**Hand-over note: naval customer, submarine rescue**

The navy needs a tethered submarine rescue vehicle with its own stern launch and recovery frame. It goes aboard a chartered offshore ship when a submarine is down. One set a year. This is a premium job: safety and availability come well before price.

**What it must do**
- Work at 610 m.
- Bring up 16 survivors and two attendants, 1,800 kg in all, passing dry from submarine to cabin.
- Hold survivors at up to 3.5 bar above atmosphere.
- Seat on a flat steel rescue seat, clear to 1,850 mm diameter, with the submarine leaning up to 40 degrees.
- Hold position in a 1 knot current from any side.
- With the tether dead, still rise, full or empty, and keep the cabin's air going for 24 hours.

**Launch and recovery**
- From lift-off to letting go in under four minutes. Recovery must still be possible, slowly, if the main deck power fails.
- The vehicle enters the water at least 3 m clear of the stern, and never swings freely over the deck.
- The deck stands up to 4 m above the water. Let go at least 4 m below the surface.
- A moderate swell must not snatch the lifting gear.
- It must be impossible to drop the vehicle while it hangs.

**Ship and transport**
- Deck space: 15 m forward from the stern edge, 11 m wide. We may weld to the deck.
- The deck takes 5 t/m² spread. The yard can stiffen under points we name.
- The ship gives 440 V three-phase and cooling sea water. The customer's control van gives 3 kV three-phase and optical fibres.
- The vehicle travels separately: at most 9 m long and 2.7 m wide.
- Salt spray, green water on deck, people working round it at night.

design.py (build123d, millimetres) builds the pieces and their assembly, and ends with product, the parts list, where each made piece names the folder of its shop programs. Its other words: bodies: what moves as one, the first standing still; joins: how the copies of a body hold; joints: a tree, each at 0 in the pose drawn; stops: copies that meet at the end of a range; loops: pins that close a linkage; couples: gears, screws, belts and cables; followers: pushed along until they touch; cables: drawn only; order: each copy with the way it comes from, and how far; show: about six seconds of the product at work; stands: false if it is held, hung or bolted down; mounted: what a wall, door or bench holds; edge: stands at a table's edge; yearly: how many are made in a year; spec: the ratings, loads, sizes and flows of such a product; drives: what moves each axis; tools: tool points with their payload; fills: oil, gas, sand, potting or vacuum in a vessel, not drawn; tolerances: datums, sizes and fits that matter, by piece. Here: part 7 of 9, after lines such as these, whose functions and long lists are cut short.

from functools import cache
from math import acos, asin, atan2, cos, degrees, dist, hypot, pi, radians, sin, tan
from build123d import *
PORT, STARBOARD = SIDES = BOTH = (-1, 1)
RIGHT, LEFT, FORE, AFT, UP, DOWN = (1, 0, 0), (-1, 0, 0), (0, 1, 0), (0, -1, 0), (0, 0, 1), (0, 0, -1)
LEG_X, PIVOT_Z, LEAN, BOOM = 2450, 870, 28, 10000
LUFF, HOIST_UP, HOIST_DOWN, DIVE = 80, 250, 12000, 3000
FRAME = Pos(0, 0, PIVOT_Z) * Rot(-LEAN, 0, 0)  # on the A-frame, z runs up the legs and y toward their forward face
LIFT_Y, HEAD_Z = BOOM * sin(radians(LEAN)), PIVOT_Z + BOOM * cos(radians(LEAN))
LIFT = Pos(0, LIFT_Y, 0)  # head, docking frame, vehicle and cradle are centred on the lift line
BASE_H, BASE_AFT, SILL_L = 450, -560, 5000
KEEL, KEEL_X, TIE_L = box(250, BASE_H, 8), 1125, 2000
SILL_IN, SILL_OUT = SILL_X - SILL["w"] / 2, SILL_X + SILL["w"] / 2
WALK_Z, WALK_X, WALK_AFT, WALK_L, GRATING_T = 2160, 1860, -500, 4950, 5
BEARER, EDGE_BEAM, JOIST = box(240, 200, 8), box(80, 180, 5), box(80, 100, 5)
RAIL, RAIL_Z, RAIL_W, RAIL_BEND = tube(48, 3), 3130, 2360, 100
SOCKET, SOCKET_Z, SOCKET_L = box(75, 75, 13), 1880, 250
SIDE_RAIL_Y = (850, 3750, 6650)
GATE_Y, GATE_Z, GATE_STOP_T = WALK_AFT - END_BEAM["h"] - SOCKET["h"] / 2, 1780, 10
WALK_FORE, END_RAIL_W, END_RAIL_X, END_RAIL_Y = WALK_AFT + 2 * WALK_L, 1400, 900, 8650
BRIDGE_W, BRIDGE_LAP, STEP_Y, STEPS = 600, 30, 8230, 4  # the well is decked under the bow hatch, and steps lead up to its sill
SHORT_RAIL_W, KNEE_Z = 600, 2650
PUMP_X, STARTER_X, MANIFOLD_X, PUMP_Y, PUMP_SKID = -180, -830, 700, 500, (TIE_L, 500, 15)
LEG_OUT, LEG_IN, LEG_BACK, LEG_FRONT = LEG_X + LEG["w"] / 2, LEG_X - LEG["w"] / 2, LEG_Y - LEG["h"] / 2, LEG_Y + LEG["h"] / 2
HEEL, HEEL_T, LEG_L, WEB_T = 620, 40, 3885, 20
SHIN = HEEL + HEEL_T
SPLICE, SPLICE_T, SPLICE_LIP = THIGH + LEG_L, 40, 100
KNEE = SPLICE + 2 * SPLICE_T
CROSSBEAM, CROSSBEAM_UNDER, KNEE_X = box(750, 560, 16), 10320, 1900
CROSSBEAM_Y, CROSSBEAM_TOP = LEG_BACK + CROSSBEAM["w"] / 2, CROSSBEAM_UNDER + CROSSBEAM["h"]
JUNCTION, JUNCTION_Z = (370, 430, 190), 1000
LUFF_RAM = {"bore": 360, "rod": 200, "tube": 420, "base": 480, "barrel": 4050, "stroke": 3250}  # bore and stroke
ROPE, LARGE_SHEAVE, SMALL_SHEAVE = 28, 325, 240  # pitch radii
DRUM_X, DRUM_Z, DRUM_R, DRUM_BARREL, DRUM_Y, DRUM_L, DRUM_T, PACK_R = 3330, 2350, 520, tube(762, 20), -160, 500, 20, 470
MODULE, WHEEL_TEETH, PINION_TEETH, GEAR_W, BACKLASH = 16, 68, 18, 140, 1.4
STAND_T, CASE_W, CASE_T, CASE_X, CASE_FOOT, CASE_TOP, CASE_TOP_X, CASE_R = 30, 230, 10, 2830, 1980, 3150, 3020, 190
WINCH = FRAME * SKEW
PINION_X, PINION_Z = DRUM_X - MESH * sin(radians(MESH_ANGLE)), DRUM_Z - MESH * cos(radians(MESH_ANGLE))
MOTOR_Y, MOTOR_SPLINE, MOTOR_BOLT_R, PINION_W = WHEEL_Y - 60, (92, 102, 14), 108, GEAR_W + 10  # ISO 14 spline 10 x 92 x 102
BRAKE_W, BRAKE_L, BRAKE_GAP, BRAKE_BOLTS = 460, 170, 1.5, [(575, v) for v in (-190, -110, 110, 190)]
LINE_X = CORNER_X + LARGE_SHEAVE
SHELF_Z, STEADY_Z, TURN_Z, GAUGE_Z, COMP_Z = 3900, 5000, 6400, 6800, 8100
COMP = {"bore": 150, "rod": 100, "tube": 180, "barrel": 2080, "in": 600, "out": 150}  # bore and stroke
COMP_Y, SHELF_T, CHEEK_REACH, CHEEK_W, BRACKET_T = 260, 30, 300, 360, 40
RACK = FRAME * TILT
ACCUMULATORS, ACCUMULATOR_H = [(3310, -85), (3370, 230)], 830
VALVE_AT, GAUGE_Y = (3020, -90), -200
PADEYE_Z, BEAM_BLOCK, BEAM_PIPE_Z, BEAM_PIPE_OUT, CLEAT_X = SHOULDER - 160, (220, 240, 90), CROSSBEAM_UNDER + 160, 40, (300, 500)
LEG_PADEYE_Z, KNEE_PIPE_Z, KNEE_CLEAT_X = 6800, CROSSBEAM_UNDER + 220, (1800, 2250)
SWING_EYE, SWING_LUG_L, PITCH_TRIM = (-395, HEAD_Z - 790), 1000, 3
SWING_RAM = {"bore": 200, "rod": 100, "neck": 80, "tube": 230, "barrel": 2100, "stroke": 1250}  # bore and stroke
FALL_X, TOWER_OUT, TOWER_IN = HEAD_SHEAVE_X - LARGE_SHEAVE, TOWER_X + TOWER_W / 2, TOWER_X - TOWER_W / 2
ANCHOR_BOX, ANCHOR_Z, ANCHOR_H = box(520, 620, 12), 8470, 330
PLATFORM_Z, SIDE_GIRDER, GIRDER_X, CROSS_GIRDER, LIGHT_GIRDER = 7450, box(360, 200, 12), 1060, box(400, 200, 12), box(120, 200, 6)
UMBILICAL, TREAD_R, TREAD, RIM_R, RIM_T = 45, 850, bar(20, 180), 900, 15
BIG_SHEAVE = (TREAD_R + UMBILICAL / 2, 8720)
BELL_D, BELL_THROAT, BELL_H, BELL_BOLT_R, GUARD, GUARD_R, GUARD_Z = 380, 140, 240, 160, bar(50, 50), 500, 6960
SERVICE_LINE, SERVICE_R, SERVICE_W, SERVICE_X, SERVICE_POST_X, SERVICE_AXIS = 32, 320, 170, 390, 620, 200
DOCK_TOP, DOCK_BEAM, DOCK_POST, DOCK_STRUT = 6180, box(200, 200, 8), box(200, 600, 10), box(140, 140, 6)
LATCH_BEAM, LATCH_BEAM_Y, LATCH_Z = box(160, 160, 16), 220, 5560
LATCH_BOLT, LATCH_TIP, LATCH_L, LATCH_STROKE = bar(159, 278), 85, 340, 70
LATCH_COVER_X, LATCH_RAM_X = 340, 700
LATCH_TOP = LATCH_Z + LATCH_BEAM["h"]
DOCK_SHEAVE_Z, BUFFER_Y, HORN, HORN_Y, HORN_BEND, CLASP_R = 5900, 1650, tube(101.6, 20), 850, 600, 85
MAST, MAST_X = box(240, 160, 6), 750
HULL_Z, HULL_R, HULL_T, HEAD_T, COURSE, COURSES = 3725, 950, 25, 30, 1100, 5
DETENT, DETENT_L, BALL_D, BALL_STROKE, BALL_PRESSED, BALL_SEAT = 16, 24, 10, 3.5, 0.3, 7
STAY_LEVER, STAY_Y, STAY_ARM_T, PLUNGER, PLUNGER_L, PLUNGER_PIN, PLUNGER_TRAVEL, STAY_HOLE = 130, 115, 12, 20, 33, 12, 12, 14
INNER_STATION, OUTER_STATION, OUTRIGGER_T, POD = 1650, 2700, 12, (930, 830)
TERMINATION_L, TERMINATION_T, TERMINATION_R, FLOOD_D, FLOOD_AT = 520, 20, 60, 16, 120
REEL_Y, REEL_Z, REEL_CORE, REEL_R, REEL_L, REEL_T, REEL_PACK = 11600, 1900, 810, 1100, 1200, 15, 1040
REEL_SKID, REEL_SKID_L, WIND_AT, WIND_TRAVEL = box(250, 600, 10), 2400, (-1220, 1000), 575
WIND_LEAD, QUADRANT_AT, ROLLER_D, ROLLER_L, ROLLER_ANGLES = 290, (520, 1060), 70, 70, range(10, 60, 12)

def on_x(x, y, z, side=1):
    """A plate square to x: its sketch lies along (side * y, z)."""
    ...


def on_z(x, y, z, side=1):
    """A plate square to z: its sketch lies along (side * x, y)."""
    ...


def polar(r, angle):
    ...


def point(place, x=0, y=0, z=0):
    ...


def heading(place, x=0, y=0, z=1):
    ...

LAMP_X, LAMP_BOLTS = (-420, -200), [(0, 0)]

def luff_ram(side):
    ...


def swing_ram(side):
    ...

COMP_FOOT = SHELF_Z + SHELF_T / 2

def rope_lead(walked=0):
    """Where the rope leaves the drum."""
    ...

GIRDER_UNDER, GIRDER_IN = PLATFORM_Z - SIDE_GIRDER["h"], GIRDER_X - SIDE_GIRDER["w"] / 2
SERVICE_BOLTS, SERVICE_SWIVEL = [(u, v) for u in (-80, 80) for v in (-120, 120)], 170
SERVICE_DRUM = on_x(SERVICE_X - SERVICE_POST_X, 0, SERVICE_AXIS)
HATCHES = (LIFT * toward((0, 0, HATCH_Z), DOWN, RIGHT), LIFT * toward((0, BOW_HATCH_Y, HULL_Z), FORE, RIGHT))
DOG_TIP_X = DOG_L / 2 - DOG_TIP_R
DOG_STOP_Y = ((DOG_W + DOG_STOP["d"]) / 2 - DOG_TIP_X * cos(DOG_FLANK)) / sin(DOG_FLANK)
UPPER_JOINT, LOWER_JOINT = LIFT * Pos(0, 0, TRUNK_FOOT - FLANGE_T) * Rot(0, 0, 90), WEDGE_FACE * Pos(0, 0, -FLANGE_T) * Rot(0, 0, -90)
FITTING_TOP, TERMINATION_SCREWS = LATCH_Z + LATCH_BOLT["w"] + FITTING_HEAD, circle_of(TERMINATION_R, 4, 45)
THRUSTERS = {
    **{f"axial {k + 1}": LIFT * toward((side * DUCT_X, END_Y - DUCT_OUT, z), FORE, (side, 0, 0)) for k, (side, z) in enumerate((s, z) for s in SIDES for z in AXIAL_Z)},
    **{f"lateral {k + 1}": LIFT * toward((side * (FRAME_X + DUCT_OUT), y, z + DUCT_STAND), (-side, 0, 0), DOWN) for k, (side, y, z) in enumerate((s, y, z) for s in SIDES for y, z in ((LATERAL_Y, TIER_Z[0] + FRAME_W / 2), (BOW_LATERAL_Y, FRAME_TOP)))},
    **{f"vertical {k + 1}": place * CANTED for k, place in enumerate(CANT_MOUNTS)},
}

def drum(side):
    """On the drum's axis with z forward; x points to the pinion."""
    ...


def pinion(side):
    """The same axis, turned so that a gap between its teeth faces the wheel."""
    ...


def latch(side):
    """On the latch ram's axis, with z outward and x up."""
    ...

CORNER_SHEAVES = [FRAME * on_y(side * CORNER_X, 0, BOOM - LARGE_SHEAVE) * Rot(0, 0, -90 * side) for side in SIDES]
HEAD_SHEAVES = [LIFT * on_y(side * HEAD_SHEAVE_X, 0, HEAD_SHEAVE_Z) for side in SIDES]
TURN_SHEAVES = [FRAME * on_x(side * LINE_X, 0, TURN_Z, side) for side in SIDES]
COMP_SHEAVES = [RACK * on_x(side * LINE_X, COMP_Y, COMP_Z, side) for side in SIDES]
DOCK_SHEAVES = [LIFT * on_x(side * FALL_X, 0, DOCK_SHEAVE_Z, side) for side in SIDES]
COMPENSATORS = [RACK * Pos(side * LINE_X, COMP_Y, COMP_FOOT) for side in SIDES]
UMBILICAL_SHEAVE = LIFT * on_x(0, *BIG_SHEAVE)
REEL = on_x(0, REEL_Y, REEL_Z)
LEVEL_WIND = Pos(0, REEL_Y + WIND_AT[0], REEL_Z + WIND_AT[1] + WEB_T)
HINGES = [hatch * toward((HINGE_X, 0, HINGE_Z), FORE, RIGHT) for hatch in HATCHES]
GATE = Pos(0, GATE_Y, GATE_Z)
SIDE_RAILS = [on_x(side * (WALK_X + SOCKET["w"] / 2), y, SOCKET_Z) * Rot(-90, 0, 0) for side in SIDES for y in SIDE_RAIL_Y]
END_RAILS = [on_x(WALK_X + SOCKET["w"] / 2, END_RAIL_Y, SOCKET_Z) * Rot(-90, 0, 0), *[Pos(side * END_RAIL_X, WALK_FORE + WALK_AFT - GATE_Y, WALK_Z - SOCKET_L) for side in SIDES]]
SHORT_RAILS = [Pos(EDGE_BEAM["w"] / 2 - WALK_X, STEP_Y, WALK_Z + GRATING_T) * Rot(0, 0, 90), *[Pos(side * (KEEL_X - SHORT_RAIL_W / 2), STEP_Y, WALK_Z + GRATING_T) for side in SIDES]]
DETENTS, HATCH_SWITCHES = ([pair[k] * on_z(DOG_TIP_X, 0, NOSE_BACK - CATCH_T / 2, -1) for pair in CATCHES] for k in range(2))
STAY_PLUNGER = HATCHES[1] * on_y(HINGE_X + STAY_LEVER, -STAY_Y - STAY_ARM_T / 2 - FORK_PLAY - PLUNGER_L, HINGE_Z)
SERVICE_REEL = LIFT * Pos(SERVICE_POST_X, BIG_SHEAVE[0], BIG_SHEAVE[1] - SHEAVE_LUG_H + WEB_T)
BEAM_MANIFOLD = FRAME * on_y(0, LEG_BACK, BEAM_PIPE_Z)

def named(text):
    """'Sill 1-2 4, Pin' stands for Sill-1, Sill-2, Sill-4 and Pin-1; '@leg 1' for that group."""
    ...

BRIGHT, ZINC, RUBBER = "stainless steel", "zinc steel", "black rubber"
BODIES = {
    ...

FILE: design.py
    "vehicle": "Keel plate, Hull plate 1-14, Ring frame 1-8, Cabin frame 1-4, Bench 1-4, Cabin bracket 1-2, Hatch winch, Gas panel, Cabin screw 1-8, "
        "Cabin floor 1-2, Scrubber 1-2, Scrubber bolt 1-4, Aft head, Bow head, Penetrator, Floor neck, Bow neck, Hatch seat 1-2, "
        "Trunk collar 1-2, Hatch catch 1-4, Hatch lug 1-4, Hatch stop 1-2, Hatch pin 1-2, Hatch pin cap 1-2, Hatch pin bolt 1-2, Trunk plate 1-3, "
        "Trunk flange 1-2, Saddle 1-3, Strongback, Fitting doubler, Fitting collar, Lift fitting, Float rail 1-2, Outrigger 1-16, Frame post 1-10, "
        "Bottom rail 1-4, Aft top rail 1-2, Fore top rail 1-2, Thruster post 1-2, Side bar 1-2, Cross bar 1-6, Beacon bar, Frame sleeve 1-4, "
        "Skid 1-4, Bumper 1-3, Ballast bar, Pump hanger, Machinery deck, Inner post 1-2, Inner bar 1-5, Electronics panel, Guard loop, "
        "Camera bracket 1-3, Float shelf 1-3, Upper slew drive, Inner slew screw 1-12, Gas bottle 1-4, Bottle clamp 1-8, Pump unit 1-2, "
        "Transformer 1-2, Battery pod 1-2, Pod bolt 1-26, Valve pack 1-2, Valve pack bolt 1-4, Electronics lid 1-2, Lid O-ring 1-2, "
        "Connector 1-4, Standoff 1-6, Valve driver board 1-2, Board screw 1-6, Electronics can 1-2, Lid screw 1-12, Can bolt 1-4, "
        "Hull union 1-4, Dewatering pump, Trim weight 1-3, Release bolt 1-2, Camera 1 4, Lamp 1-2 5, Lamp bolt 1-3 6-7, Sonar 1-2, Sonar bolt 1-4, "
        "Thruster 1-12, Thruster bolt 1-48, Side float 1-10, Float washer 1-26, Side float bolt 1-20, Top float 1-3, Top float bolt 1-6, "
        "Thruster mount 1-8, Canted mount 1-4, Frame eye 1-4, Release nut 1-2, Water bag 1-4, Water bag bolt 1-8, Union boss 1-2, Connector boss, "
        "Trunk shelf, Umbilical termination, Termination screw 1-4, Stop plate 3, Emergency stop 3, Stop screw 5-6, Gas reducer 1-2, Hull valve 1-4, "
        "Cabin pad 1-6, Cabin lamp 1-4, Intercom, Pad screw 1-12, Dog stop 1-4, Detent 1-2, Hatch switch 1-2, Stay lug, Stay plunger, Anode 1-7, "
        "Weight hanger 1-2, Weight pad 1-2, Atmosphere monitor, Oil reservoir 1-2, Reservoir bolt 1-4",
    "hatch 1": "Hatch ring 1, Hatch dome 1, Hatch knuckle 1, Hatch gland 1, Hatch seal 1",
    "hatch 2": "Hatch ring 2, Hatch dome 2, Hatch knuckle 2, Hatch gland 2, Hatch seal 2, Stay arm",
    "hatch stay": "Stay pin",
    "detent 1": "Detent ball 1",
    "detent 2": "Detent ball 2",
    "dog 1": "Hatch spindle 1, Spindle O-ring 1-2, Dog shim 1-2, Hatch handle 1, Hatch dog 1, Dog grip 1, Dog key 1, Dog nut 1",
    "dog 2": "Hatch spindle 2, Spindle O-ring 3-4, Dog shim 3-4, Hatch handle 2, Hatch dog 2, Dog grip 2, Dog key 2, Dog nut 2",
    "upper wedge": "Upper slew ring, Tall wedge shell 1, Short wedge shell 1, Crown flange 1-2, Upper wedge flange 1-2, Outer slew screw 1-12, "
        "Lower slew drive, Inner slew screw 13-24",
    "lower wedge": "Lower slew ring, Tall wedge shell 2, Short wedge shell 2, Lower wedge flange 1-2, Mating flange 1-2, Mating seal, "
        "Mating land 1-2, Seal clamp 1-2, Seal bolt 1-24, Outer slew screw 13-24",
    **{f"propeller {n}": f"Propeller {n}" for n in range(1, len(THRUSTERS) + 1)},
    "dock": "Dock sill 1-2, Dock post 1-2, Dock strut 1-4, Dock beam 1-2, Dock socket 1-4, Latch beam 1-2, Latch floor, Dock sheave bracket 1-2, "
        "Dock yoke 1-4, Sheave cheek 1-4, Guide horn 1-4, Buffer pad 1-4, Camera mast 1-2, Camera 2-3, Camera bolt 1-2, Dock buffer 1-4, "
        "Latch ram 1-2, Latch ram bolt 1-4, Latch cover, Latch cover bolt 1-8, Axle 1-2, Axle cap 1-2, Axle bolt 1-2, "
        "Axle keeper bolt 1-2, Fairlead throat, Fairlead flare, Fairlead mouth, Horn clasp 1-8, Face boss 1-2, Dock beam end 1-4",
    "latch 1": "Latch ram rod 1, Latch bolt 1",
    "latch 2": "Latch ram rod 2, Latch bolt 2",
    "dock sheave 1": "Dock sheave 1",
    "dock sheave 2": "Dock sheave 2",
    "frame": "Leg shin 1-2, Leg diaphragm 1-2, Leg thigh 1-2, Splice flange 1-4, Heel plate 1-2, Heel cheek 1-4, Eye boss 1-2, Heel rib 1-8, "
        "Ram doubler 1-4, Ram lug 1-4, Ladder strip 1-8, Rung 1-40, Aft winch stand 1-2, Fore winch stand 1-2, Stand back 1-2, Stand rib 1-8, "
        "Stand rim 1-2, Stand face 1-2, Motor bracket 1-2, Gear guard 1-2, Compensator shelf 1-2, Compensator steady 1-2, "
        "Accumulator rack 1-2, Turn bracket 1-2, Shelf gusset 1-4, Compensator gusset 1-4, Sheave cheek 5-8, Gauge bracket 1-2, Main bush 1-4, "
        "Grease nipple 1-4, Crossbeam, Crossbeam diaphragm 1-2, Knee face 1-4, Knee inner wall 1-2, Knee haunch 1-2, Knee outer wall 1-2, "
        "Knee top 1-2, Knee slope 1-2, Corner cheek 1-4, Head lug 1-4, Trunnion arm 1-4, Lamp deck, Beam rail, Lamp bracket 1-2, "
        "Splice bolt 1-24, Splice nut 1-24, Lamp 3-4, Lamp bolt 4-5, Junction box 1-2, Junction screw 1-8, Winch drive 1-2, "
        "Winch drive bolt 1-24, Drum axle 1-2, Drum axle bolt 1-4, Compensator barrel 1-2, Compensator bolt 1-8, Winch valve block 1-2, "
        "Accumulator 1-4, Accumulator bolt 1-4, Axle 5-8, Axle cap 7-10, Axle bolt 7-10, Line tensiometer 1-2, Tensiometer bolt 1-4, "
        "Fork pin 3-4, Pin cap 5-6 8-9, Pin bolt 5-6 8-9, Head pin 1-2, Pin keeper bolt 5-6 8-9, Axle keeper bolt 5-8, Turn bracket tie 1-2, "
        "Drum brake 1-2, Drum brake bolt 1-8, Lamp bridge, Lamp 6, Lamp bolt 8, Padeye 1-4, Pipe cleat 1-8, Beam manifold, Manifold screw 1-2, "
        "Trunnion bush 1-4, Grease nipple 8-11, Crossbeam stiffener 1-4, Leg stiffener 1-6, Knee stiffener 1-4, Motor rib 1-4",
    "pinion 1": "Winch drive shaft 1, Winch pinion 1, Axle cap 3, Axle bolt 3",
    "pinion 2": "Winch drive shaft 2, Winch pinion 2, Axle cap 4, Axle bolt 4",
    "drum 1": "Drum hub 1, Drum flange 1-2, Drum barrel 1, Drum wheel 1, Wheel bolt 1-8, Main bush 5-6, Rope coil 1",
    "drum 2": "Drum hub 2, Drum flange 3-4, Drum barrel 2, Drum wheel 2, Wheel bolt 9-16, Main bush 7-8, Rope coil 2",
    "compensator 1": "Compensator rod 1, Crosshead 1, Sheave cheek 9-10, Crosshead bolt 1, Axle 3, Axle cap 5, Axle bolt 5, Axle keeper bolt 3",
    "compensator 2": "Compensator rod 2, Crosshead 2, Sheave cheek 11-12, Crosshead bolt 2, Axle 4, Axle cap 6, Axle bolt 6, Axle keeper bolt 4",
    "compensator sheave 1": "Small sheave 1",
    "compensator sheave 2": "Small sheave 2",
    "turn sheave 1": "Small sheave 3",
    "turn sheave 2": "Small sheave 4",
    "corner sheave 1": "Large sheave 1",
    "corner sheave 2": "Large sheave 2",
    "luff barrel 1": "Luff ram barrel 1",
    "luff barrel 2": "Luff ram barrel 2",
    "luff rod 1": "Luff ram rod 1",
    "luff rod 2": "Luff ram rod 2",
    "head": "Side girder 1-2, Sheave girder, Light girder 1-3, Tower stem 1-2, Stem gusset 1-4, Rope guide arm 1-2, Rope guide 1-2, "
        "Tower foot 1-2, Tower side 1-4, Tower boss 1-2, Tower face 1-4, Swing lug 1-4, Brace node, Upper cross brace 1-2, "
        "Lower cross brace 1-2, Tower tie, Anchor box 1-2, Anchor plate 1-2, Tower gusset 1-4, Head sheave cheek 1-4, Guide post 1-4, "
        "Guide nose 1-4, Post stay 1-4, Stage beam 1-3, Stage edge, Stage plate, Stage stay 1-2, Sheave post 1-3, Sheave lug 1-2, "
        "Bellmouth plate, Guard hanger 1-4, Guard ring, Bellmouth throat, Bellmouth, Bellmouth bolt 1-4, Main bush 9-12, Grease nipple 5-6, Fork pin 5, "
        "Pin cap 7, Pin bolt 7, Axle 9-12, Axle cap 11-14, Axle bolt 11-14, Pin keeper bolt 7, Axle keeper bolt 9-12, Anchor floor 1-2, "
        "Swing rib 1-4, Face boss 3-6, Guide collar 1-4, Service reel seat, Service reel, Service reel bolt 1-4, Thrust washer 1-2, "
        "Stem bracket 1-8, Tie sleeve, Stage rib 1-6, Girder stiffener 1-8",
    "service reel": "Service reel drum",
    "umbilical sheave": "Eye boss 3, Umbilical sheave side 1-4, Umbilical sheave tread 1-3, Main bush 13-14, Grease nipple 7",
    "head sheave 1": "Large sheave 3",
    "head sheave 2": "Large sheave 4",
    "swing barrel 1": "Swing ram barrel 1, Trunnion pin 1-2, Trunnion bolt 1-2",
    "swing barrel 2": "Swing ram barrel 2, Trunnion pin 3-4, Trunnion bolt 3-4",
    "swing rod 1": "Swing ram rod 1",
    "swing rod 2": "Swing ram rod 2",
    "gate": "Gate rail, Gate stop 1-2",
}

# ======== Joins. Welds are MAG fillets, and bevelled full-penetration butts in the hull and the legs.
# Listed are the seams where faces lie on each other; where only an edge meets a piece it is welded too
# Each line pairs the copies left of the colon with those right of it, the shorter list stretched over the longer.

WELDS = """
Sill 1 3 : Sill 2 4; Keel beam 1 3 : Keel beam 2 4; Long tie 4-5 : Sill 1 3; Long tie 1-3 : Keel beam 1 3 2 4 2 4; Short tie 1-4 : Sill 1-4
Short tie 1-4 : Keel beam 1-4; Base beam 1-4 : Sill 1 3; Base beam 1 3 : Keel beam 1 3; Base beam 5-6 : Long tie 4-5; Base beam 2 4 : Base beam 5-6
Beam end 1-8 : Base beam 1-4; Deck pad 4 11 : Sill 1 3; Deck pad 4-7 1-4 8-11 11-14 : Base beam 1-4; Deck pad 4 11 : Beam end 1 4 6-7
Pedestal seat 1-4 : Sill 1 3 2 4; Pedestal seat 3-4 : Short tie 2 4; Cradle post 1-4 : Keel beam 1-4; Walkway post 1-6 : Keel beam 1 1-3 3-4
Cradle brace 1-6 : Keel beam 1-2 2-4 4; Cradle brace 1-6 : Cradle post 1 1-3 3-4; Bearer 1-4 : Cradle post 1-4; Bearer 1 1-3 3-4 : Walkway post 1-6
Bearer 1 3 : Bearer 2 4; Walkway brace 1-6 : Walkway post 1-6; Walkway brace 1-6 : Joist 1-3 6-8; Edge beam 1 1-2 1-3 3-4 3-4 : Joist 1-10
Edge beam 1 3 : Edge beam 2 4; End beam 1-2 : Bearer 1 3 2 4; End beam 1-2 : Edge beam 1 3 2 4; Walkway plate 1-8 : Bearer 1-4
Walkway plate 1 1 4 2-3 5 5 8 6-7 : Joist 1-10; Walkway plate 1-8 : Edge beam 1-4; Walkway plate 1-3 5-7 : Walkway plate 2-4 6-8
Bridge plate 1-2 : Bearer 1 3 2 4; Bridge plate 1-2 : End beam 1-2; Chock 1-4 : Bearer 1-4; Chock 1-4 : Walkway plate 2-3 6-7; Chock cap 1-4 : Chock 1-4
Rail socket 1-12 : Edge beam 1-4; Gate socket 1-2 : End beam 1; Side rail 1-6 : Rail socket 1-12; Stair stringer 1-2 : Edge beam 2
Stair tread 1-9 1-9 : Stair stringer 1-2; Stair rail 1-2 : Stair stringer 1-2; Stair knee rail 1-2 : Stair stringer 1-2; Stop plate : Walkway post 4
Pump skid : Keel beam 1 3; Beam stiffener 1-8 : Base beam 1-4; Well joist 1-2 : Bearer 2 4 2 4; Bridge plate 3-4 : Bearer 2 4 2 4
Bridge plate 2-3 3-4 : Well joist 1-2; Step side 1-2 : Bridge plate 2-4 2-4; Stair tread 10-13 10-13 : Step side 1-2; Stop plate 2 : Step side 1
Rail socket 13-14 : Edge beam 4; Rail socket 15-18 : End beam 2; End rail 1-3 : Rail socket 13-18; Socket web 1-2 : End beam 1
Socket web 1-2 : Gate socket 1-2; Short rail 1 : Walkway plate 4; Short rail 2-3 : Bridge plate 3-4 3-4; Beam stiffener 9-12 : Base beam 5-6
Long tie 6-7 : Keel beam 2 4 2 4; Power pack : Long tie 2-3 6-7
Pedestal cheek 1-8 : Pedestal foot 1-4; Pedestal housing 1-4 : Pedestal cheek 2 1 4 3; Pedestal rib 1-8 : Pedestal foot 1-2
Pedestal rib 1-8 : Pedestal cheek 2 1 3-4; Pedestal rib 1-8 : Pedestal housing 1-2 4 3
Winch tie 1-2 : Winch skid 1-2 1-2; Winch stand 1-2 : Winch skid 1-2; Winch cheek 1-2 : Winch stand 1-2; Level wind post 1-2 : Winch skid 1-2
Level wind seat 1-2 : Level wind post 1-2; Contactor shelf : Winch skid 2
Reel core 1 1-2 : Reel core 2-3 3; Reel flange 1-4 1 3 2 4 : Reel core 1 1-3; Reel flange 1 3 : Reel flange 2 4; Reel hub 1-2 : Reel flange 1-4
Hull plate 1-3 5-6 8 : Keel plate
Hull plate 1 1 1-3 2-4 1 1-2 6 2 6-7 3 5 3-4 9 4-5 9-10 6 8 6-7 12 7-8 12-13 : Hull plate 2-4 4 4-5 5 5-7 7 7-8 8 8-9 9-10 10 10-11 11 11 11-12 12-13 13 13-14 14 14 14
Ring frame 2 4 : Keel plate
Ring frame 1 1 1 1 1-2 2 2 2-3 3 3 3 3-4 4 4 4-5 5 5 5 5-6 6 6 6 6-7 7 7 7 7-8 8 8 8 8 : Hull plate 1-5 1-3 5 1-2 6-8 1-2 6 8 3-5 10-11 3 5 9-11 6-8 13-14 6 8 12-14
Ring frame 1 3 5 7 : Ring frame 2 4 6 8; Cabin frame 1-2 2-3 3-4 : Hull plate 9 3 5-6 8 12; Bench 1-4 : Cabin frame 1-4 1-4
Cabin bracket 1-2 : Ring frame 1 5; Cabin floor 1-2 : Cabin frame 1-4; Aft head : Hull plate 9-11; Bow head : Hull plate 12-14; Penetrator : Aft head
Floor neck : Keel plate; Bow neck : Bow head; Hatch seat 1 : Floor neck; Hatch seat 2 : Bow neck; Trunk collar 1-2 : Hull plate 6 8 3 5
Trunk collar 1-2 : Hatch seat 1; Trunk collar 1 : Trunk collar 2; Hatch catch 1-2 : Floor neck; Hatch catch 3-4 : Bow neck
Hatch lug 1-4 : Hatch seat 1-2; Hatch stop 1-2 : Hatch lug 1-4; Trunk plate 1-3 : Hatch seat 1; Trunk plate 1 1-2 : Trunk plate 2-3 3
Trunk flange 1-2 : Trunk plate 1 3 1-2; Trunk flange 1 : Trunk flange 2
Saddle 1-3 1-3 1 3 : Hull plate 1 1 1-2 2 2 4 7; Strongback : Saddle 1-3; Fitting doubler : Strongback; Fitting collar : Fitting doubler
Lift fitting : Fitting doubler; Lift fitting : Fitting collar; Float rail 1-2 : Hull plate 2 5 8 11 14 1 3 6 10 13
Outrigger 1 1-2 2-3 3-4 4-6 6-7 7-9 9-10 10-11 11-12 12-14 14-15 15-16 : Hull plate 9 11 5 9 8 12 12 14 11 4 11 7 14 14 9-10 3 9 6 12 12-13 10 4 10 7 13 13
Frame post 1-4 1-4 6-9 6-9 : Outrigger 1-16; Bottom rail 1 1-2 2 2-3 3-4 4 4 : Frame post 1-10; Bottom rail 1 3 : Bottom rail 2 4
Aft top rail 1-2 : Frame post 1-2 6-7; Fore top rail 1-2 : Frame post 3-5 8-10; Fore top rail 1-2 : Aft top rail 1-2
Thruster post 1-2 : Bottom rail 1 3; Thruster post 1-2 : Aft top rail 1-2; Side bar 1-2 : Frame post 1 6; Side bar 1-2 : Thruster post 1-2
Cross bar 1 3 : Bottom rail 1 3 2 4; Cross bar 2 6 : Aft top rail 1-2 1-2; Cross bar 4 : Fore top rail 1-2; Cross bar 5 : Thruster post 1-2
Beacon bar : Thruster post 1-2; Canted mount 1 3 : Aft top rail 1-2; Canted mount 2 4 : Fore top rail 1-2; Thruster mount 6 8 : Fore top rail 1-2
Thruster mount 1-4 : Thruster post 1-2; Thruster mount 5 7 : Side bar 1-2; Frame sleeve 1-4 : Beacon bar; Skid 1-4 : Bottom rail 1-4
Skid 1-4 : Cross bar 1 3 1 3; Skid 1 3 : Skid 2 4; Bumper 1 3 : Cross bar 1 3; Bumper 1-3 : Skid 1 3 1 3 2 4; Ballast bar : Skid 2 4
Pump hanger : Hull plate 6 8; Machinery deck : Skid 1 3; Machinery deck : Bumper 1-2; Inner post 1-2 : Cross bar 6; Inner post 1-2 : Machinery deck
Inner bar 1-5 1-5 : Inner post 1-2; Electronics panel : Inner post 1-2; Guard loop : Beacon bar; Camera bracket 1-3 : Machinery deck
Float shelf 1-2 : Aft top rail 1-2 1-2; Float shelf 3 : Fore top rail 1-2; Frame eye 1-2 : Aft top rail 1-2; Frame eye 3-4 : Cross bar 1
Union boss 1-2 : Trunk plate 1-2; Connector boss : Trunk plate 3; Trunk shelf : Trunk flange 1; Stop plate 3 : Cabin bracket 2
Cabin pad 1-6 : Ring frame 1 3 5 7 1 3; Dog stop 1-4 : Hatch catch 1-4; Stay lug : Hatch seat 2; Anode 1-6 : Skid 1 1-3 3-4; Anode 7 : Electronics panel
Hatch dome 1-2 : Hatch ring 1-2; Hatch knuckle 1-2 : Hatch ring 1-2; Hatch gland 1-2 : Hatch dome 1-2; Stay arm : Hatch ring 2
Dog grip 1-2 : Hatch dog 1-2
Short wedge shell 1-2 : Tall wedge shell 1-2; Crown flange 1-2 : Tall wedge shell 1; Crown flange 1-2 : Short wedge shell 1
Crown flange 1 : Crown flange 2; Upper wedge flange 1-2 : Tall wedge shell 1; Upper wedge flange 1-2 : Short wedge shell 1
Upper wedge flange 1 : Upper wedge flange 2
Lower wedge flange 1-2 : Tall wedge shell 2; Lower wedge flange 1-2 : Short wedge shell 2; Lower wedge flange 1 : Lower wedge flange 2
Mating flange 1-2 : Tall wedge shell 2; Mating flange 1-2 : Short wedge shell 2; Mating flange 1 : Mating flange 2
Mating land 1-2 : Mating flange 1-2 1-2; Mating land 1 : Mating land 2
Dock post 1-2 : Dock sill 1-2; Dock strut 1-4 : Dock sill 1-2; Dock beam 1-2 : Dock post 1-2; Dock beam 1-2 : Dock strut 1-4
Dock socket 1-4 : Dock beam end 1-4; Latch beam 1-2 : Dock post 1-2 1-2; Latch floor : Latch beam 1-2; Dock sheave bracket 1-2 : Dock post 1-2
Dock yoke 1-4 : Dock post 1-2; Dock yoke 1-4 : Dock sheave bracket 1-2; Sheave cheek 1-4 : Dock sheave bracket 1-2; Guide horn 1-4 : Dock sill 1-2
Buffer pad 1-4 : Dock sill 1-2; Camera mast 1-2 : Latch beam 1; Dock yoke 1-4 : Latch beam 1-2 1-2; Fairlead throat : Latch floor
Fairlead flare : Fairlead throat; Fairlead mouth : Fairlead flare; Horn clasp 1-8 : Dock sill 1-2; Horn clasp 1-8 : Guide horn 1-4
Face boss 1-2 : Dock strut 1 3; Dock beam end 1-4 : Dock beam 1-2
Leg diaphragm 1-2 : Leg shin 1-2; Leg thigh 1-2 : Shelf gusset 1-4; Leg thigh 1-2 : Leg diaphragm 1-2; Splice flange 1-2 : Leg thigh 1-2
Heel plate 1-2 : Leg shin 1-2; Heel cheek 1-4 : Heel plate 1-2; Eye boss 1-2 : Heel cheek 1-4; Heel rib 1-8 : Heel plate 1-2
Heel rib 1-8 : Heel cheek 1-4; Ram doubler 1-2 : Leg shin 1-2; Ram lug 1-4 : Ram doubler 1-2; Ladder strip 1 3 5 7 : Leg shin 1-2
Ladder strip 1 3 5 7 : Leg diaphragm 1-2; Ladder strip 1-8 : Leg thigh 1-2; Ladder strip 1 3 5 7 : Ladder strip 2 4 6 8
Rung 1-34 : Ladder strip 1 3 1 3 1 3 1 3 1 3 1 3 1 3 1 3 2 4 2 4 2 4 2 4 2 4 2 4 2 4 2 4 2 4-5 7 5 7 5 7 5 7 5 7 5 7 5 7 5 7 6 8 6 8 6 8 6 8 6 8 6 8 6 8 6 8 6 8
Ram doubler 3-4 : Leg shin 1-2; Fore winch stand 1-2 : Ram doubler 3-4
Aft winch stand 1-2 : Leg shin 1-2; Stand back 1-2 : Aft winch stand 1-2; Stand rib 1-8 : Aft winch stand 1-2
Stand rib 1-8 : Stand back 1-2; Stand rim 1-2 : Aft winch stand 1-2; Stand rim 1-2 : Stand back 1-2; Stand face 1-2 : Stand back 1-2
Stand face 1-2 : Stand rim 1-2; Motor bracket 1-2 : Leg shin 1-2; Gear guard 1-2 : Leg shin 1-2; Compensator shelf 1-2 : Leg shin 1-2
Compensator steady 1-2 : Leg thigh 1-2; Accumulator rack 1-2 : Leg shin 1-2; Accumulator rack 1-2 : Leg diaphragm 1-2
Accumulator rack 1-2 : Leg thigh 1-2; Accumulator rack 1-2 : Compensator shelf 1-2; Turn bracket 1-2 : Shelf gusset 1-4
Turn bracket 1-2 : Sheave cheek 5-8; Turn bracket 1-2 : Leg thigh 1-2; Compensator gusset 1-4 : Leg shin 1-2
Compensator gusset 1-4 : Compensator shelf 1-2; Gauge bracket 1-2 : Leg thigh 1-2; Turn bracket tie 1-2 : Leg thigh 1-2
Turn bracket tie 1-2 : Shelf gusset 1-4; Lamp bridge : Leg thigh 1; Leg stiffener 1-6 : Leg shin 1-2; Motor rib 1-4 : Leg shin 1-2
Motor rib 1-4 : Motor bracket 1-2
Crossbeam diaphragm 1-2 : Crossbeam; Knee face 1-4 : Splice flange 3-4; Knee face 1 3 : Rung 35-40; Knee face 1-4 : Crossbeam diaphragm 1-2
Knee inner wall 1-2 : Splice flange 3-4; Knee inner wall 1-2 : Knee face 1-4; Knee haunch 1-2 : Knee face 1-4; Knee outer wall 1-2 : Splice flange 3-4
Knee outer wall 1-2 : Knee face 1-4; Knee top 1-2 : Crossbeam diaphragm 1-2; Knee top 1-2 : Knee face 1-4; Knee slope 1-2 : Knee face 1-4
Corner cheek 1-4 : Knee outer wall 1-2; Head lug 1-4 : Crossbeam; Trunnion arm 1-4 : Crossbeam; Lamp deck : Crossbeam; Beam rail : Lamp deck
Lamp bracket 1-2 : Lamp deck; Padeye 1-2 : Knee outer wall 1-2; Pipe cleat 1-5 7 : Crossbeam; Pipe cleat 6 8 : Knee face 1 3
Padeye 3-4 : Leg thigh 1-2; Crossbeam stiffener 1-4 : Crossbeam; Knee stiffener 1-2 1-4 3-4 : Knee face 1-4
Knee stiffener 1-4 : Knee outer wall 1-2; Knee stiffener 1-4 : Knee inner wall 1-2
Drum flange 1-4 : Drum hub 1-2; Drum barrel 1-2 : Drum flange 1-4
Crosshead 1-2 : Sheave cheek 9-12
Sheave girder : Side girder 1-2; Light girder 1-3 1-3 : Side girder 1-2; Tower stem 1-2 : Side girder 1-2; Stem gusset 1-4 : Side girder 1-2
Stem gusset 1-4 : Tower stem 1-2; Rope guide arm 1-2 : Side girder 1-2; Rope guide 1-2 : Rope guide arm 1-2; Tower foot 1-2 : Tower stem 1-2
Tower side 1-4 : Tower foot 1-2; Tower boss 1-2 : Tower side 1-4; Tower face 1-4 : Tower foot 1-2; Tower face 1-4 : Tower side 1-2 1-4 3-4
Swing lug 1-4 : Tower face 1 3; Upper cross brace 1-2 : Tower side 2 4; Upper cross brace 1-2 : Brace node; Lower cross brace 1-2 : Tower side 2 4
Lower cross brace 1-2 : Brace node; Tower tie : Tower side 2 4; Anchor box 1-2 : Tower side 1 3; Anchor plate 1-2 : Anchor box 1-2
Tower gusset 1-4 : Tower side 1 3; Head sheave cheek 1-4 : Tower side 1 3; Guide post 1-4 : Side girder 1-2; Guide nose 1-4 : Guide post 1-4
Post stay 1-4 : Side girder 1-2; Post stay 1-4 : Guide post 1-4; Stage beam 1 3 : Side girder 1-2; Stage beam 2 : Light girder 1
Stage edge : Stage beam 1-3; Stage plate : Stage beam 1-3; Stage plate : Stage edge; Stage stay 1-2 : Guide post 1 3; Stage stay 1-2 : Stage beam 1 3
Sheave post 1-3 : Sheave girder; Sheave lug 1-2 : Sheave post 1-2; Bellmouth plate : Light girder 2-3; Guard hanger 1-4 : Bellmouth plate
Guard ring : Guard hanger 1-4; Anchor floor 1-2 : Anchor box 1-2; Anchor floor 1-2 : Tower side 1 3; Anchor floor 1-2 : Tower gusset 1-4
Swing rib 1-4 : Tower face 1 3; Face boss 3-6 : Tower face 1 3; Guide collar 1-4 : Guide post 1-4; Service reel seat : Sheave post 3
Stem bracket 1-8 : Tower stem 1-2; Stem bracket 1-8 : Tower foot 1-2; Tie sleeve : Tower tie; Stage rib 1-6 : Stage edge; Stage rib 1-6 : Stage plate
Girder stiffener 1-8 : Side girder 1-2
Umbilical sheave side 1-4 : Eye boss 3; Umbilical sheave side 1 3 : Umbilical sheave side 2 4
Umbilical sheave tread 1 1-3 3 : Umbilical sheave side 1-4 1 3 1-4; Umbilical sheave tread 1 1-2 : Umbilical sheave tread 2-3 3
Gate stop 1-2 : Gate rail
"""


def paired(table, how):
    joins = []
    for entry in table.strip().replace("\n", ";").split(";"):
        first, second = map(named, entry.split(":"))
        count = max(len(first), len(second))
        joins += [[first[k * len(first) // count], second[k * len(second) // count], how] for k in range(count)]
    return joins


JOINS = [
    *paired(WELDS, "weld"),
    *paired("Main bush 1-4 : Eye boss 1-2; Main bush 5-8 : Drum hub 1-2; Main bush 9-12 : Tower boss 1-2; Main bush 13-14 : Eye boss 3; Hatch handle 1-2 : Hatch spindle 1-2", "press"),
    *paired("Trunnion bush 1-4 : Trunnion arm 1-4", "press"),
    *paired("Chock pad 1-4 : Chock cap 1-4; Weight pad 1-2 : Ballast bar; Hatch seal 1-2 : Hatch ring 1-2; Mating seal : Mating flange 1-2", "glue"),
    # The coils are wound on, their inner ends clamped to the drums; the clamps aren't drawn
    *paired("Rope coil 1-2 : Drum barrel 1-2; Umbilical coil : Reel core 1", "linked"),
    *paired("Bottle clamp 1-8 : Gas bottle 1-4", "clamp"),
]


# ======== Joints and drives


def joint(kind, name, on, moves, place, span=None, axis=(0, 0, 1), **words):
    return {"name": name, "type": kind, "on": on, "moves": moves, "at": point(place), "axis": heading(place, *axis), **({"range": span} if span else {}), **words}


def each(places):
    return list(enumerate(places, 1))


def stops(name, span, between):
    return [{"joint": name, "at": end, "between": named(between)} for end in span]


def drive(name, by, rated, peak, speed, brake=True):
    return {"joint": name, "by": named(by), "rated": rated, "peak": peak, "speed": speed, "brake": brake}


BOTH_ENDS = (1, 2)
COMP_RANGE, LATCH_RANGE, WIND_RANGE, HATCH_RANGE = [-COMP["in"], COMP["out"]], [0, LATCH_STROKE], [-WIND_TRAVEL, WIND_TRAVEL], [0, 90]
LUFF_STROKE, SWING_STROKE = [-20, LUFF_RAM["stroke"] - 20], [70 - SWING_RAM["stroke"], 70]
DOG_RANGE = [0, round(180 - 2 * degrees(atan2(DOG_STOP_Y, DOG_TIP_X)), 2)]
UNDOGGED = {1: {"dog 1": 90}, 2: {"dog 2": 90, "hatch stay": PLUNGER_TRAVEL}}
GATE_DROP = RAIL_Z - RAIL_BEND - GATE_STOP_T - GATE_Z - SOCKET_L
PLUMB_LINE = (0, -140, GIRDER_UNDER - WEB_T - BELL_H)
GATE_DOWN, OUTBOARD = {"gate": -GATE_DROP}, {"luff": LUFF, "pitch": -LUFF}

ROPE_PER_DEGREE = radians(PACK_R + ROPE / 2) / 2  # the docking frame hangs in two parts of each rope
GEAR_RATIO = PINION_TEETH / WHEEL_TEETH
SHEAVES = {"compensator": COMP_SHEAVES, "turn": TURN_SHEAVES, "corner": CORNER_SHEAVES, "head": HEAD_SHEAVES, "dock": DOCK_SHEAVES}
SHEAVE_CARRIERS = {"compensator": "compensator {}", "turn": "frame", "corner": "frame", "head": "head", "dock": "dock"}

JOINTS = [
    joint("hinge", "luff", "base", "frame", on_x(0, 0, PIVOT_Z), [0, LUFF], after=GATE_DOWN),
    joint("hinge", "pitch", "frame", "head", LIFT * on_x(0, 0, HEAD_Z), [-LUFF - PITCH_TRIM, PITCH_TRIM]),
    joint("cord", "hoist", "head", "dock", LIFT * on_z(*PLUMB_LINE, -1), [-HOIST_UP, HOIST_DOWN], after={**GATE_DOWN, **OUTBOARD}),
    *[joint("slide", f"latch {n}", "dock", f"latch {n}", latch(side), LATCH_RANGE) for n, side in each(SIDES)],
    # Once let go the vehicle swims free on its thrusters, down to 610 m
    joint("slide", "dive", "dock", "vehicle", LIFT * on_z(0, 0, LATCH_Z, -1), [0, DIVE], comes_out=True, holds_by=named("Latch bolt, Lift fitting"), after={**GATE_DOWN, **OUTBOARD, "latch 1": LATCH_STROKE, "latch 2": LATCH_STROKE}),
    joint("hinge", "upper wedge", "vehicle", "upper wedge", UPPER_JOINT, [-180, 180]),
    joint("hinge", "lower wedge", "upper wedge", "lower wedge", LOWER_JOINT, [-180, 180]),
    *[joint("hinge", name, "vehicle", f"propeller {n}", place) for n, (name, place) in each(THRUSTERS.items())],
    *[joint("hinge", f"hatch {n}", "vehicle", f"hatch {n}", place, HATCH_RANGE, after=UNDOGGED[n], holds_by=[f"Hatch dog-{n}", f"Hatch catch-{2 * n}"]) for n, place in each(HINGES)],
    *[joint("hinge", f"dog {n}", f"hatch {n}", f"dog {n}", place, DOG_RANGE, holds_by=[f"Spindle O-ring-{2 * n}", f"Hatch gland-{n}"]) for n, place in each(HATCHES)],
    *[joint("slide", f"detent {n}", "vehicle", f"detent {n}", place, [BALL_PRESSED - BALL_STROKE, BALL_PRESSED]) for n, place in each(DETENTS)],
    joint("slide", "hatch stay", "vehicle", "hatch stay", STAY_PLUNGER, [0, PLUNGER_TRAVEL]),
    *[joint("hinge", f"luff ram foot {n}", "base", f"luff barrel {n}", luff_ram(side), axis=RIGHT) for n, side in each(SIDES)],
    *[joint("slide", f"luff ram {n}", f"luff barrel {n}", f"luff rod {n}", luff_ram(side), LUFF_STROKE) for n, side in each(SIDES)],
    *[joint("hinge", f"trunnion {n}", "frame", f"swing barrel {n}", swing_ram(side), axis=RIGHT) for n, side in each(SIDES)],
    *[joint("slide", f"swing ram {n}", f"swing barrel {n}", f"swing rod {n}", swing_ram(side), SWING_STROKE) for n, side in each(SIDES)],
    *[joint("hinge", f"drum {n}", "frame", f"drum {n}", drum(side)) for n, side in each(SIDES)],
    *[joint("hinge", f"winch {n}", "frame", f"pinion {n}", pinion(side)) for n, side in each(SIDES)],
    # Stowed, each compensator is held by its lock valve; at sea it floats on its gas against the rope
    *[joint("slide", f"compensator {n}", "frame", f"compensator {n}", place, COMP_RANGE, holds_by=named(f"Compensator barrel {n}, Compensator rod {n}")) for n, place in each(COMPENSATORS)],
    *[joint("hinge", f"{name} sheave {n}", SHEAVE_CARRIERS[name].format(n), f"{name} sheave {n}", place) for name, places in SHEAVES.items() for n, place in each(places)],
    joint("hinge", "umbilical sheave", "head", "umbilical sheave", UMBILICAL_SHEAVE),
    joint("hinge", "service reel", "head", "service reel", SERVICE_REEL * SERVICE_DRUM),
    joint("hinge", "reel", "base", "reel", REEL),
    joint("slide", "level wind", "base", "level wind", LEVEL_WIND, WIND_RANGE, axis=RIGHT),
    joint("slide", "gate", "base", "gate", GATE, [-GATE_DROP, SOCKET_L + 50], comes_out=True, holds_by=named("Gate screw, Gate rail")),
]

STOPS = [
    *[stop for n in BOTH_ENDS for stop in stops(f"latch {n}", LATCH_RANGE, f"Latch ram rod {n}, Latch ram {n}")],
    *[stop for n in BOTH_ENDS for stop in stops(f"compensator {n}", COMP_RANGE, f"Compensator rod {n}, Compensator barrel {n}")],
    *[stop for n in BOTH_ENDS for stop in stops(f"hatch {n}", [0], f"Hatch ring {n}, Hatch seat {n}") + stops(f"hatch {n}", [90], f"Hatch ring {n}, Hatch stop {n}")],
    *[stop for n in BOTH_ENDS for stop in stops(f"dog {n}", DOG_RANGE, f"Hatch dog {n}, Dog stop {2 * n}")],
    *stops("level wind", WIND_RANGE, "Level wind carriage, Level wind rail"),
    *stops("gate", [-GATE_DROP], "Gate stop, Gate socket"),
    *stops("dive", [0], "Aft top rail, Dock buffer"),
    *stops("hoist", [-HOIST_UP], "Dock socket, Guide collar"),
]

# Ratings at 210 bar and peaks at the 250 bar relief setting, each at the joint's shortest lever
# Luff and pitch have two rams each, and are rated for both, though "by" names one. The brake of a ram or a slew drive is its holding valve
DRIVES = [
    drive("luff", "Luff ram barrel, Luff ram rod", 5000e3, 6000e3, 0.7),
    drive("pitch", "Swing ram barrel, Swing ram rod", 797e3, 1060e3, 3),  # pushing, as the weight asks at that lever; the peak is that of the holding valves
    *[drive(f"winch {n}", f"Winch drive {n}, Winch drive shaft {n}", 20e3, 24e3, 160) for n in BOTH_ENDS],
    *[drive(f"latch {n}", f"Latch ram {n}, Latch ram rod {n}", 12e3, 15e3, 70, False) for n in BOTH_ENDS],
    drive("upper wedge", "Upper slew drive, Upper slew ring", 12e3, 14e3, 6),
    drive("lower wedge", "Lower slew drive, Lower slew ring", 12e3, 14e3, 6),
    *[drive(name, f"Thruster {n}, Propeller {n}", 200, 240, 5400, False) for n, name in each(THRUSTERS)],
    drive("reel", "Reel drive, Reel drive shaft", 20e3, 24e3, 30),
    drive("level wind", "Level wind rail, Level wind carriage", 10e3, 12e3, 50, False),
]


# ======== Ropes, hoses and cables


def via(body, place, *corners):
    """Corners of a run that are fast to one body; a fourth number is the radius of that bend."""
    return [(body, Vector(point(place, *corner[:3])), corner[3:]) for corner in corners]


def run(d, *corners, finish=RUBBER):
    """Straight from corner to corner, with a bend at each."""
    through = [[corners[0][0], corners[0][1], corners[1][1] - corners[0][1]]]
    for (_, before, _), (body, at, radius), (_, after, _) in zip(corners, corners[1:], corners[2:]):
        come, go = at - before, after - at
        reach = min((radius or [4 * d])[0] * tan(radians(come.get_angle(go)) / 2), come.length * 0.499, go.length * 0.499)
        through += [[body, at - come.normalized() * reach, come], [body, at + go.normalized() * reach, go]] if reach > 2 else [[body, at, go]]
    through.append([corners[-1][0], corners[-1][1], corners[-1][1] - corners[-2][1]])
    return {"d": d, "finish": finish, "through": [[body, [round(v, 1) for v in at], [round(v, 4) for v in way.normalized()]] for body, at, way in through]}


SHEATH = "#8d8086 plastic"


def lift_rope(n, s):
    """From the drum over five sheaves to the head. The drum's grooved sleeve and the socket and load pin at the dead end are left out"""
    over, under, turn = COMP_Z + SMALL_SHEAVE, TURN_Z - SMALL_SHEAVE, SMALL_SHEAVE
    x, y, z = rope_lead()
    return run(
        ROPE,
        *via("frame", RACK, (s * x, y, z)),
        *via(f"compensator {n}", RACK, (s * LINE_X, COMP_Y + turn, COMP_Z - turn), (s * LINE_X, COMP_Y + turn, over, turn), (s * LINE_X, COMP_Y - turn - 15, over, turn)),
        *via("frame", FRAME, (s * LINE_X, turn, under, turn), (s * LINE_X, -turn - 17, under, turn), (s * LINE_X, 0, BOOM - 2 * LARGE_SHEAVE), (s * LINE_X, 0, BOOM, LARGE_SHEAVE)),
        *via("head", LIFT, (s * FALL_X, 0, HEAD_Z, LARGE_SHEAVE), (s * FALL_X, 0, HEAD_Z - 2 * LARGE_SHEAVE), (s * FALL_X, -20, ANCHOR_Z + ANCHOR_H)),
        *via("dock", LIFT, (s * FALL_X, -turn - 17, DOCK_SHEAVE_Z - turn, turn), (s * FALL_X, turn, DOCK_SHEAVE_Z - turn, turn)),
        *via("head", LIFT, (s * FALL_X, turn, ANCHOR_Z + 20)),
        finish="dark steel",
    )


def umbilical():
    """Its armour ends in the termination on the lift fitting, and its cores run on to a transformer."""
    radius, centre = BIG_SHEAVE[0] + 3, (0, *BIG_SHEAVE)
    round_sheave = [(0, centre[1] + u, centre[2] + v, radius) for u, v in (polar(radius / cos(radians(18.5)), angle) for angle in (50.5, 87.5, 124.5, 161.5))]
    return run(
        UMBILICAL,
        *via("base", Pos(0, REEL_Y, REEL_Z), (0, *polar(REEL_PACK + UMBILICAL / 2, 80))),
        *via("level wind", LEVEL_WIND, (0, 0, WIND_LEAD, TREAD_R)),
        *via("head", LIFT, *round_sheave, (0, 0, GUARD_Z - 100)),
        *via("dock", LIFT, (0, 0, FITTING_TOP + TERMINATION_L + 100)),
        *via("vehicle", LIFT, (0, 0, FITTING_TOP + TERMINATION_L), (0, 0, SPINE_Z, 140), (0, -3660, SPINE_Z), (-POD[0], -3660, HULL_Z + POD[1]), (-POD[0], POD_END, HULL_Z + POD[1])),
        finish="#2a2c2e plastic",
    )


def deck_runs(n, s):
    """Pressure and return to the luff ram and to the leg, and the leg's control cable."""
    runs, lie = [], BASE_H + 26
    for k in range(2):
        port, lane, inner = MANIFOLD_X + s * (50 + 70 * k), 790 + 55 * k, s * (SILL_IN + 40 + 60 * k)
        rise = lie + 55 * (s < 0)
        runs.append(run(50, *via("base", Pos(), (port, PUMP_Y + 130, rise + 40), (port, lane, rise + 40), (inner, lane, rise), (inner, 6500, lie), (s * (LEG_X - 420), 6900 + 60 * k, 1250)), *via(f"luff barrel {n}", luff_ram(s), (-s * 400, 255, 700 - 100 * k), (-s * 100, 255, 700 - 100 * k))))
        loop = [(s * (LEG_OUT + 420 + 90 * k), 1000, 700, 350), (s * (LEG_OUT + 620 + 60 * k), 250, 1150, 350)]
        runs.append(run(38, *via("base", Pos(), (port, PUMP_Y + 130, lie + 170 + 45 * (s < 0)), (port, lane, lie + 170 + 45 * (s < 0)), (s * LEG_OUT, lane, lie + 150), *loop), *via("frame", FRAME, (s * (LEG_OUT + 30 + 45 * k), -480, 1500, 300)), *via("frame", RACK, (s * (LEG_OUT + 30 + 45 * k), -480, 3720 + 60 * k), (s * (VALVE_AT[0] - 60), -480, 3720 + 60 * k), (s * (VALVE_AT[0] - 60), VALVE_AT[1] - 130, 3720 + 60 * k))))
    runs.append(run(25, *via("base", Pos(), (STARTER_X + s * 60, PUMP_Y - 150, 640), (STARTER_X + s * 60, 180, 640), (s * 1750, 180, 640), (s * 1750, -650, 900, 250)), *via("frame", FRAME, (s * (LEG_X - 60), LEG_BACK - 120, 420, 250), (s * (LEG_X - 60), LEG_BACK - 120, JUNCTION_Z - JUNCTION[1] / 2))))
    return runs


def up_the_leg(s, x, d, top=KNEE + 250):
    """From the junction box, under the rungs and over the splice."""
    way = [(0, JUNCTION_Z + JUNCTION[1] / 2), (0, SPLICE - 420), (115, SPLICE - 90), (115, KNEE + 40), (0, KNEE + 250)]
    return via("frame", FRAME, *[(s * (LEG_X + x), LEG_BACK - d / 2 - 2 - out, z) for out, z in way if z <= top])


def leg_runs(n, s):
    def on_frame(*corners, place=FRAME):
        return via("frame", place, *[(s * x, *rest) for x, *rest in corners])

    block, aft, lamp, skin = VALVE_AT[0] + 120, VALVE_AT[1] - 130, s * LAMP_X[n - 1], SWING_RAM["tube"] / 2
    runs, gland = [], COMP_FOOT + COMP["barrel"] - 250
    for k, (x, y) in enumerate(ACCUMULATORS):
        port, sag, high = PINION_X + 35 - 70 * k, -560 - 50 * k, COMP_FOOT + 150 - 60 * k
        runs.append(run(38, *on_frame((block, aft, 3700 + 70 * k), (block, sag, 3700 + 70 * k), place=RACK), *on_frame((CASE_X - 60, sag, 3200, 300), (CASE_X - 60, sag, 2000, 300), (port, sag, PINION_Z, 200), (port, MOTOR_Y - 685, PINION_Z), place=WINCH)))
        runs.append(run(25, *on_frame((x + 125, y, COMP_FOOT + 35), (x + 200, y, COMP_FOOT + 35), (3570, 300, high), (3420, COMP_Y + 200, high), (LINE_X, COMP_Y + 200, high), (LINE_X, COMP_Y + COMP["tube"] / 2, high), place=RACK)))
        under, loop = LEG_BACK - 16 - 30 * k, 250 + 130 * k
        into_head = on_frame((LEG_X - 28 * k, LEG_BACK - 15, 10060), (1950, LEG_BACK - 15, CROSSBEAM_UNDER + 60), (1500, under, CROSSBEAM_UNDER - 60), (1400, under, CROSSBEAM_UNDER - 60), (loop, under, CROSSBEAM_UNDER - 60, 200))
        lane, lie = 290 + 30 * k, PLATFORM_Z + 15
        across = [(s * (TOWER_IN - 60), lane, lie), (TOWER_IN - 160, lane, lie), (TOWER_IN - 160, lane + 200, 8300)] if s == PORT else []
        hanging = via("head", LIFT, (s * loop, 150, 9200, 300), (s * (loop + 60), 200, 8150 + 150 * k, 300), (s * (TOWER_IN - 60), 120 - 40 * k, 8450, 200), *across)
        swivel = via("head", SERVICE_REEL, *[(SERVICE_SWIVEL - 60 + 30 * s + 15 - 30 * k, y, SERVICE_AXIS) for y in (-330, -90)])
        runs.append(run(25, *up_the_leg(s, -28 * k, 25), *into_head, *hanging, *swivel, finish=SHEATH if k else RUBBER))
    return [
        *runs,
        run(10, *on_frame((block, aft, 3650), (block, -525, 3650), place=RACK), *on_frame((CASE_X - 60, -525, 3200, 300), (CASE_X - 60, -525, 2000, 300), (PINION_X, -525, PINION_Z - 40, 60), (PINION_X, MOTOR_Y - 685, PINION_Z - 40), place=WINCH)),
        run(25, *up_the_leg(s, 28, 25), *on_frame((LEG_X + 28, LEG_BACK - BEAM_PIPE_OUT, KNEE_PIPE_Z), (1560, LEG_BACK - BEAM_PIPE_OUT, KNEE_PIPE_Z, 200)), *via(f"swing barrel {n}", swing_ram(s), (s * 520, 0, -200, 200), (s * SWING_RAM["tube"] / 2, 0, -200)), finish=SHEATH),
        run(25, *via("frame", BEAM_MANIFOLD, (s * BEAM_BLOCK[0] / 2, 0, BEAM_PIPE_OUT), (s * 700, 0, BEAM_PIPE_OUT, 150)), *via(f"swing barrel {n}", swing_ram(s), (-s * 480, 0, -200, 200), (-s * skin, 0, -200)), finish=SHEATH),
        run(20, *via(f"swing barrel {n}", swing_ram(s), (-skin, 0, -300), (-skin - 65, 0, -340, 60), (-skin - 65, 0, -1340, 60), (-skin, 0, -1380)), finish=SHEATH),
        run(25, *via("frame", BEAM_MANIFOLD, *[(s * x, BEAM_BLOCK[1] / 2 + y, BEAM_PIPE_OUT, 75) for x, y in ((25, 0), (15, 230), (190, 230), (85, 0))]), finish=SHEATH),
        run(50, *on_frame(*[(LEG_OUT + out, LEG_BACK + 120, z) for out, z in ((0, SPLICE - 520), (200, SPLICE - 300), (200, KNEE + 300), (0, KNEE + 520))])),
        run(32, *on_frame((LINE_X + COMP["tube"] / 2, COMP_Y, gland), (ACCUMULATORS[1][0] + 60, COMP_Y, gland, 200), (*ACCUMULATORS[1], COMP_FOOT + ACCUMULATOR_H + 200), (*ACCUMULATORS[1], COMP_FOOT + ACCUMULATOR_H), place=RACK)),
        run(16, *on_frame((block - 60, aft, 3650), (block - 60, -500, 3650), place=RACK), *on_frame((LEG_OUT + 40, -500, CASE_TOP + 100), (LEG_OUT + 40, -100, CASE_TOP + 100), (LEG_OUT + 40, -100, DRUM_Z + BRAKE_W / 2), place=WINCH)),
        run(12, *via("dock", LIFT, (s * (MAST_X - 120), -40, LATCH_TOP - 1), (s * (MAST_X - 120), -40, LATCH_TOP + 100), (s * (MAST_X - 180), -40, LATCH_TOP + 350), (s * (MAST_X - 180), 50 - LATCH_BEAM_Y, LATCH_TOP + 350))),
        run(14, *up_the_leg(s, 50, 14, SHIN + 1000), *on_frame((LEG_X + 50, LEG_BACK - 20, 6980), (LINE_X, LEG_BACK - 20, 6980), (LINE_X, LEG_BACK - 20, 7150), (LINE_X, GAUGE_Y - 120, 7150)), finish=SHEATH),
        run(14, *up_the_leg(s, 66, 14, SHIN + 1000), *on_frame((LEG_X + 66, LEG_BACK - 20, 3590)), *on_frame((VALVE_AT[0], LEG_BACK - 10, 3560), (VALVE_AT[0], VALVE_AT[1] - 35, 3560), place=RACK), finish=SHEATH),
        run(12, *up_the_leg(s, -50, 12), *on_frame((LEG_X - 50, LEG_BACK - 8, 9900), (LEG_X - 150, LEG_BACK - 50, 10300), (LEG_X - 150, LEG_BACK - 50, CROSSBEAM_TOP - 15), (lamp, LEG_BACK - 8, CROSSBEAM_TOP - 15), (lamp, LEG_BACK - 8, CROSSBEAM_TOP + 110), (lamp, CROSSBEAM_Y - 35, CROSSBEAM_TOP + 110), (lamp, CROSSBEAM_Y - 35, CROSSBEAM_TOP + 227)), finish=SHEATH),
    ]


def dock_runs():
    """The service reel pays its line out as the docking frame sinks; it ends on the starboard latch ram, and a jumper goes on to the port one."""
    fall, ram = (SERVICE_X, BIG_SHEAVE[0] - SERVICE_R), LATCH_Z + LATCH_BOLT["w"]
    jumper = [(MAST_X, 30, ram), (MAST_X, 30, ram + 160), (LATCH_COVER_X, LATCH_BEAM_Y + 60, ram + 100)]
    return [
        run(SERVICE_LINE, *via("head", LIFT, (*fall, SERVICE_REEL.position.Z + SERVICE_AXIS), (*fall, GUARD_Z)), *via("dock", LIFT, (*fall, DOCK_TOP + 200), (LATCH_RAM_X, 30, ram + 300), (LATCH_RAM_X, 30, ram))),
        run(25, *via("dock", LIFT, *jumper, *[(-x, y, z) for x, y, z in reversed(jumper)])),
    ]


def guard_lines():
    """Wires in the rails, and chains that hang across the gaps between them."""
    post, x = RAIL["d"] / 2, WALK_X + SOCKET["w"] / 2

    def chain(first, last, sag):
        (body, a, _), (_, b, _) = first + last
        return run(10, *first, (body, (a + b) / 2 - Vector(0, 0, sag), [(a - b).length ** 2 / sag / 4]), *last, finish=ZINC)

    gaps = [(s, a + RAIL_W / 2 + post, b - RAIL_W / 2 - post) for s in SIDES for a, b in zip(SIDE_RAIL_Y, SIDE_RAIL_Y[1:])]
    hooks = (WALK_X - EDGE_BEAM["w"] / 2, STEP_Y - SHORT_RAIL_W / 2), (x, END_RAIL_Y - END_RAIL_W / 2)
    return [
        *[chain(*[via("gate", GATE, (s * (RAIL_W / 2 - post), 0, z - GATE_Z)) for s in SIDES], 200) for z in (2600, RAIL_Z - 130)],
        *[run(10, *via("base", place, *[(s * (w / 2 - post), 0, KNEE_Z - SOCKET_Z) for s in SIDES]), finish="dark steel") for places, w in ((SIDE_RAILS, RAIL_W), (END_RAILS, END_RAIL_W)) for place in places],
        *[run(10, *via("base", place, *[(s * (SHORT_RAIL_W / 2 - post), 0, KNEE_Z - WALK_Z) for s in SIDES]), finish="dark steel") for place in SHORT_RAILS],
        *[chain(via("base", Pos(), (s * (KEEL_X + post), STEP_Y, z)), via("base", Pos(), (s * (u - post), v, z)), 60) for s, (u, v) in zip(SIDES, hooks) for z in (KNEE_Z, RAIL_Z - 130)],
        *[chain(via("base", Pos(), (s * x, a, RAIL_Z - 130)), via("base", Pos(), (s * x, b, RAIL_Z - 130)), 150) for s, a, b in gaps],
        *[chain(via("base", Pos(), (s * (x - post), SIDE_RAIL_Y[0] - RAIL_W / 2, z)), via("gate", GATE, (s * (RAIL_W / 2 + post), 0, z - GATE_Z)), 330) for s in SIDES for z in (2600, RAIL_Z - 130)],
    ]
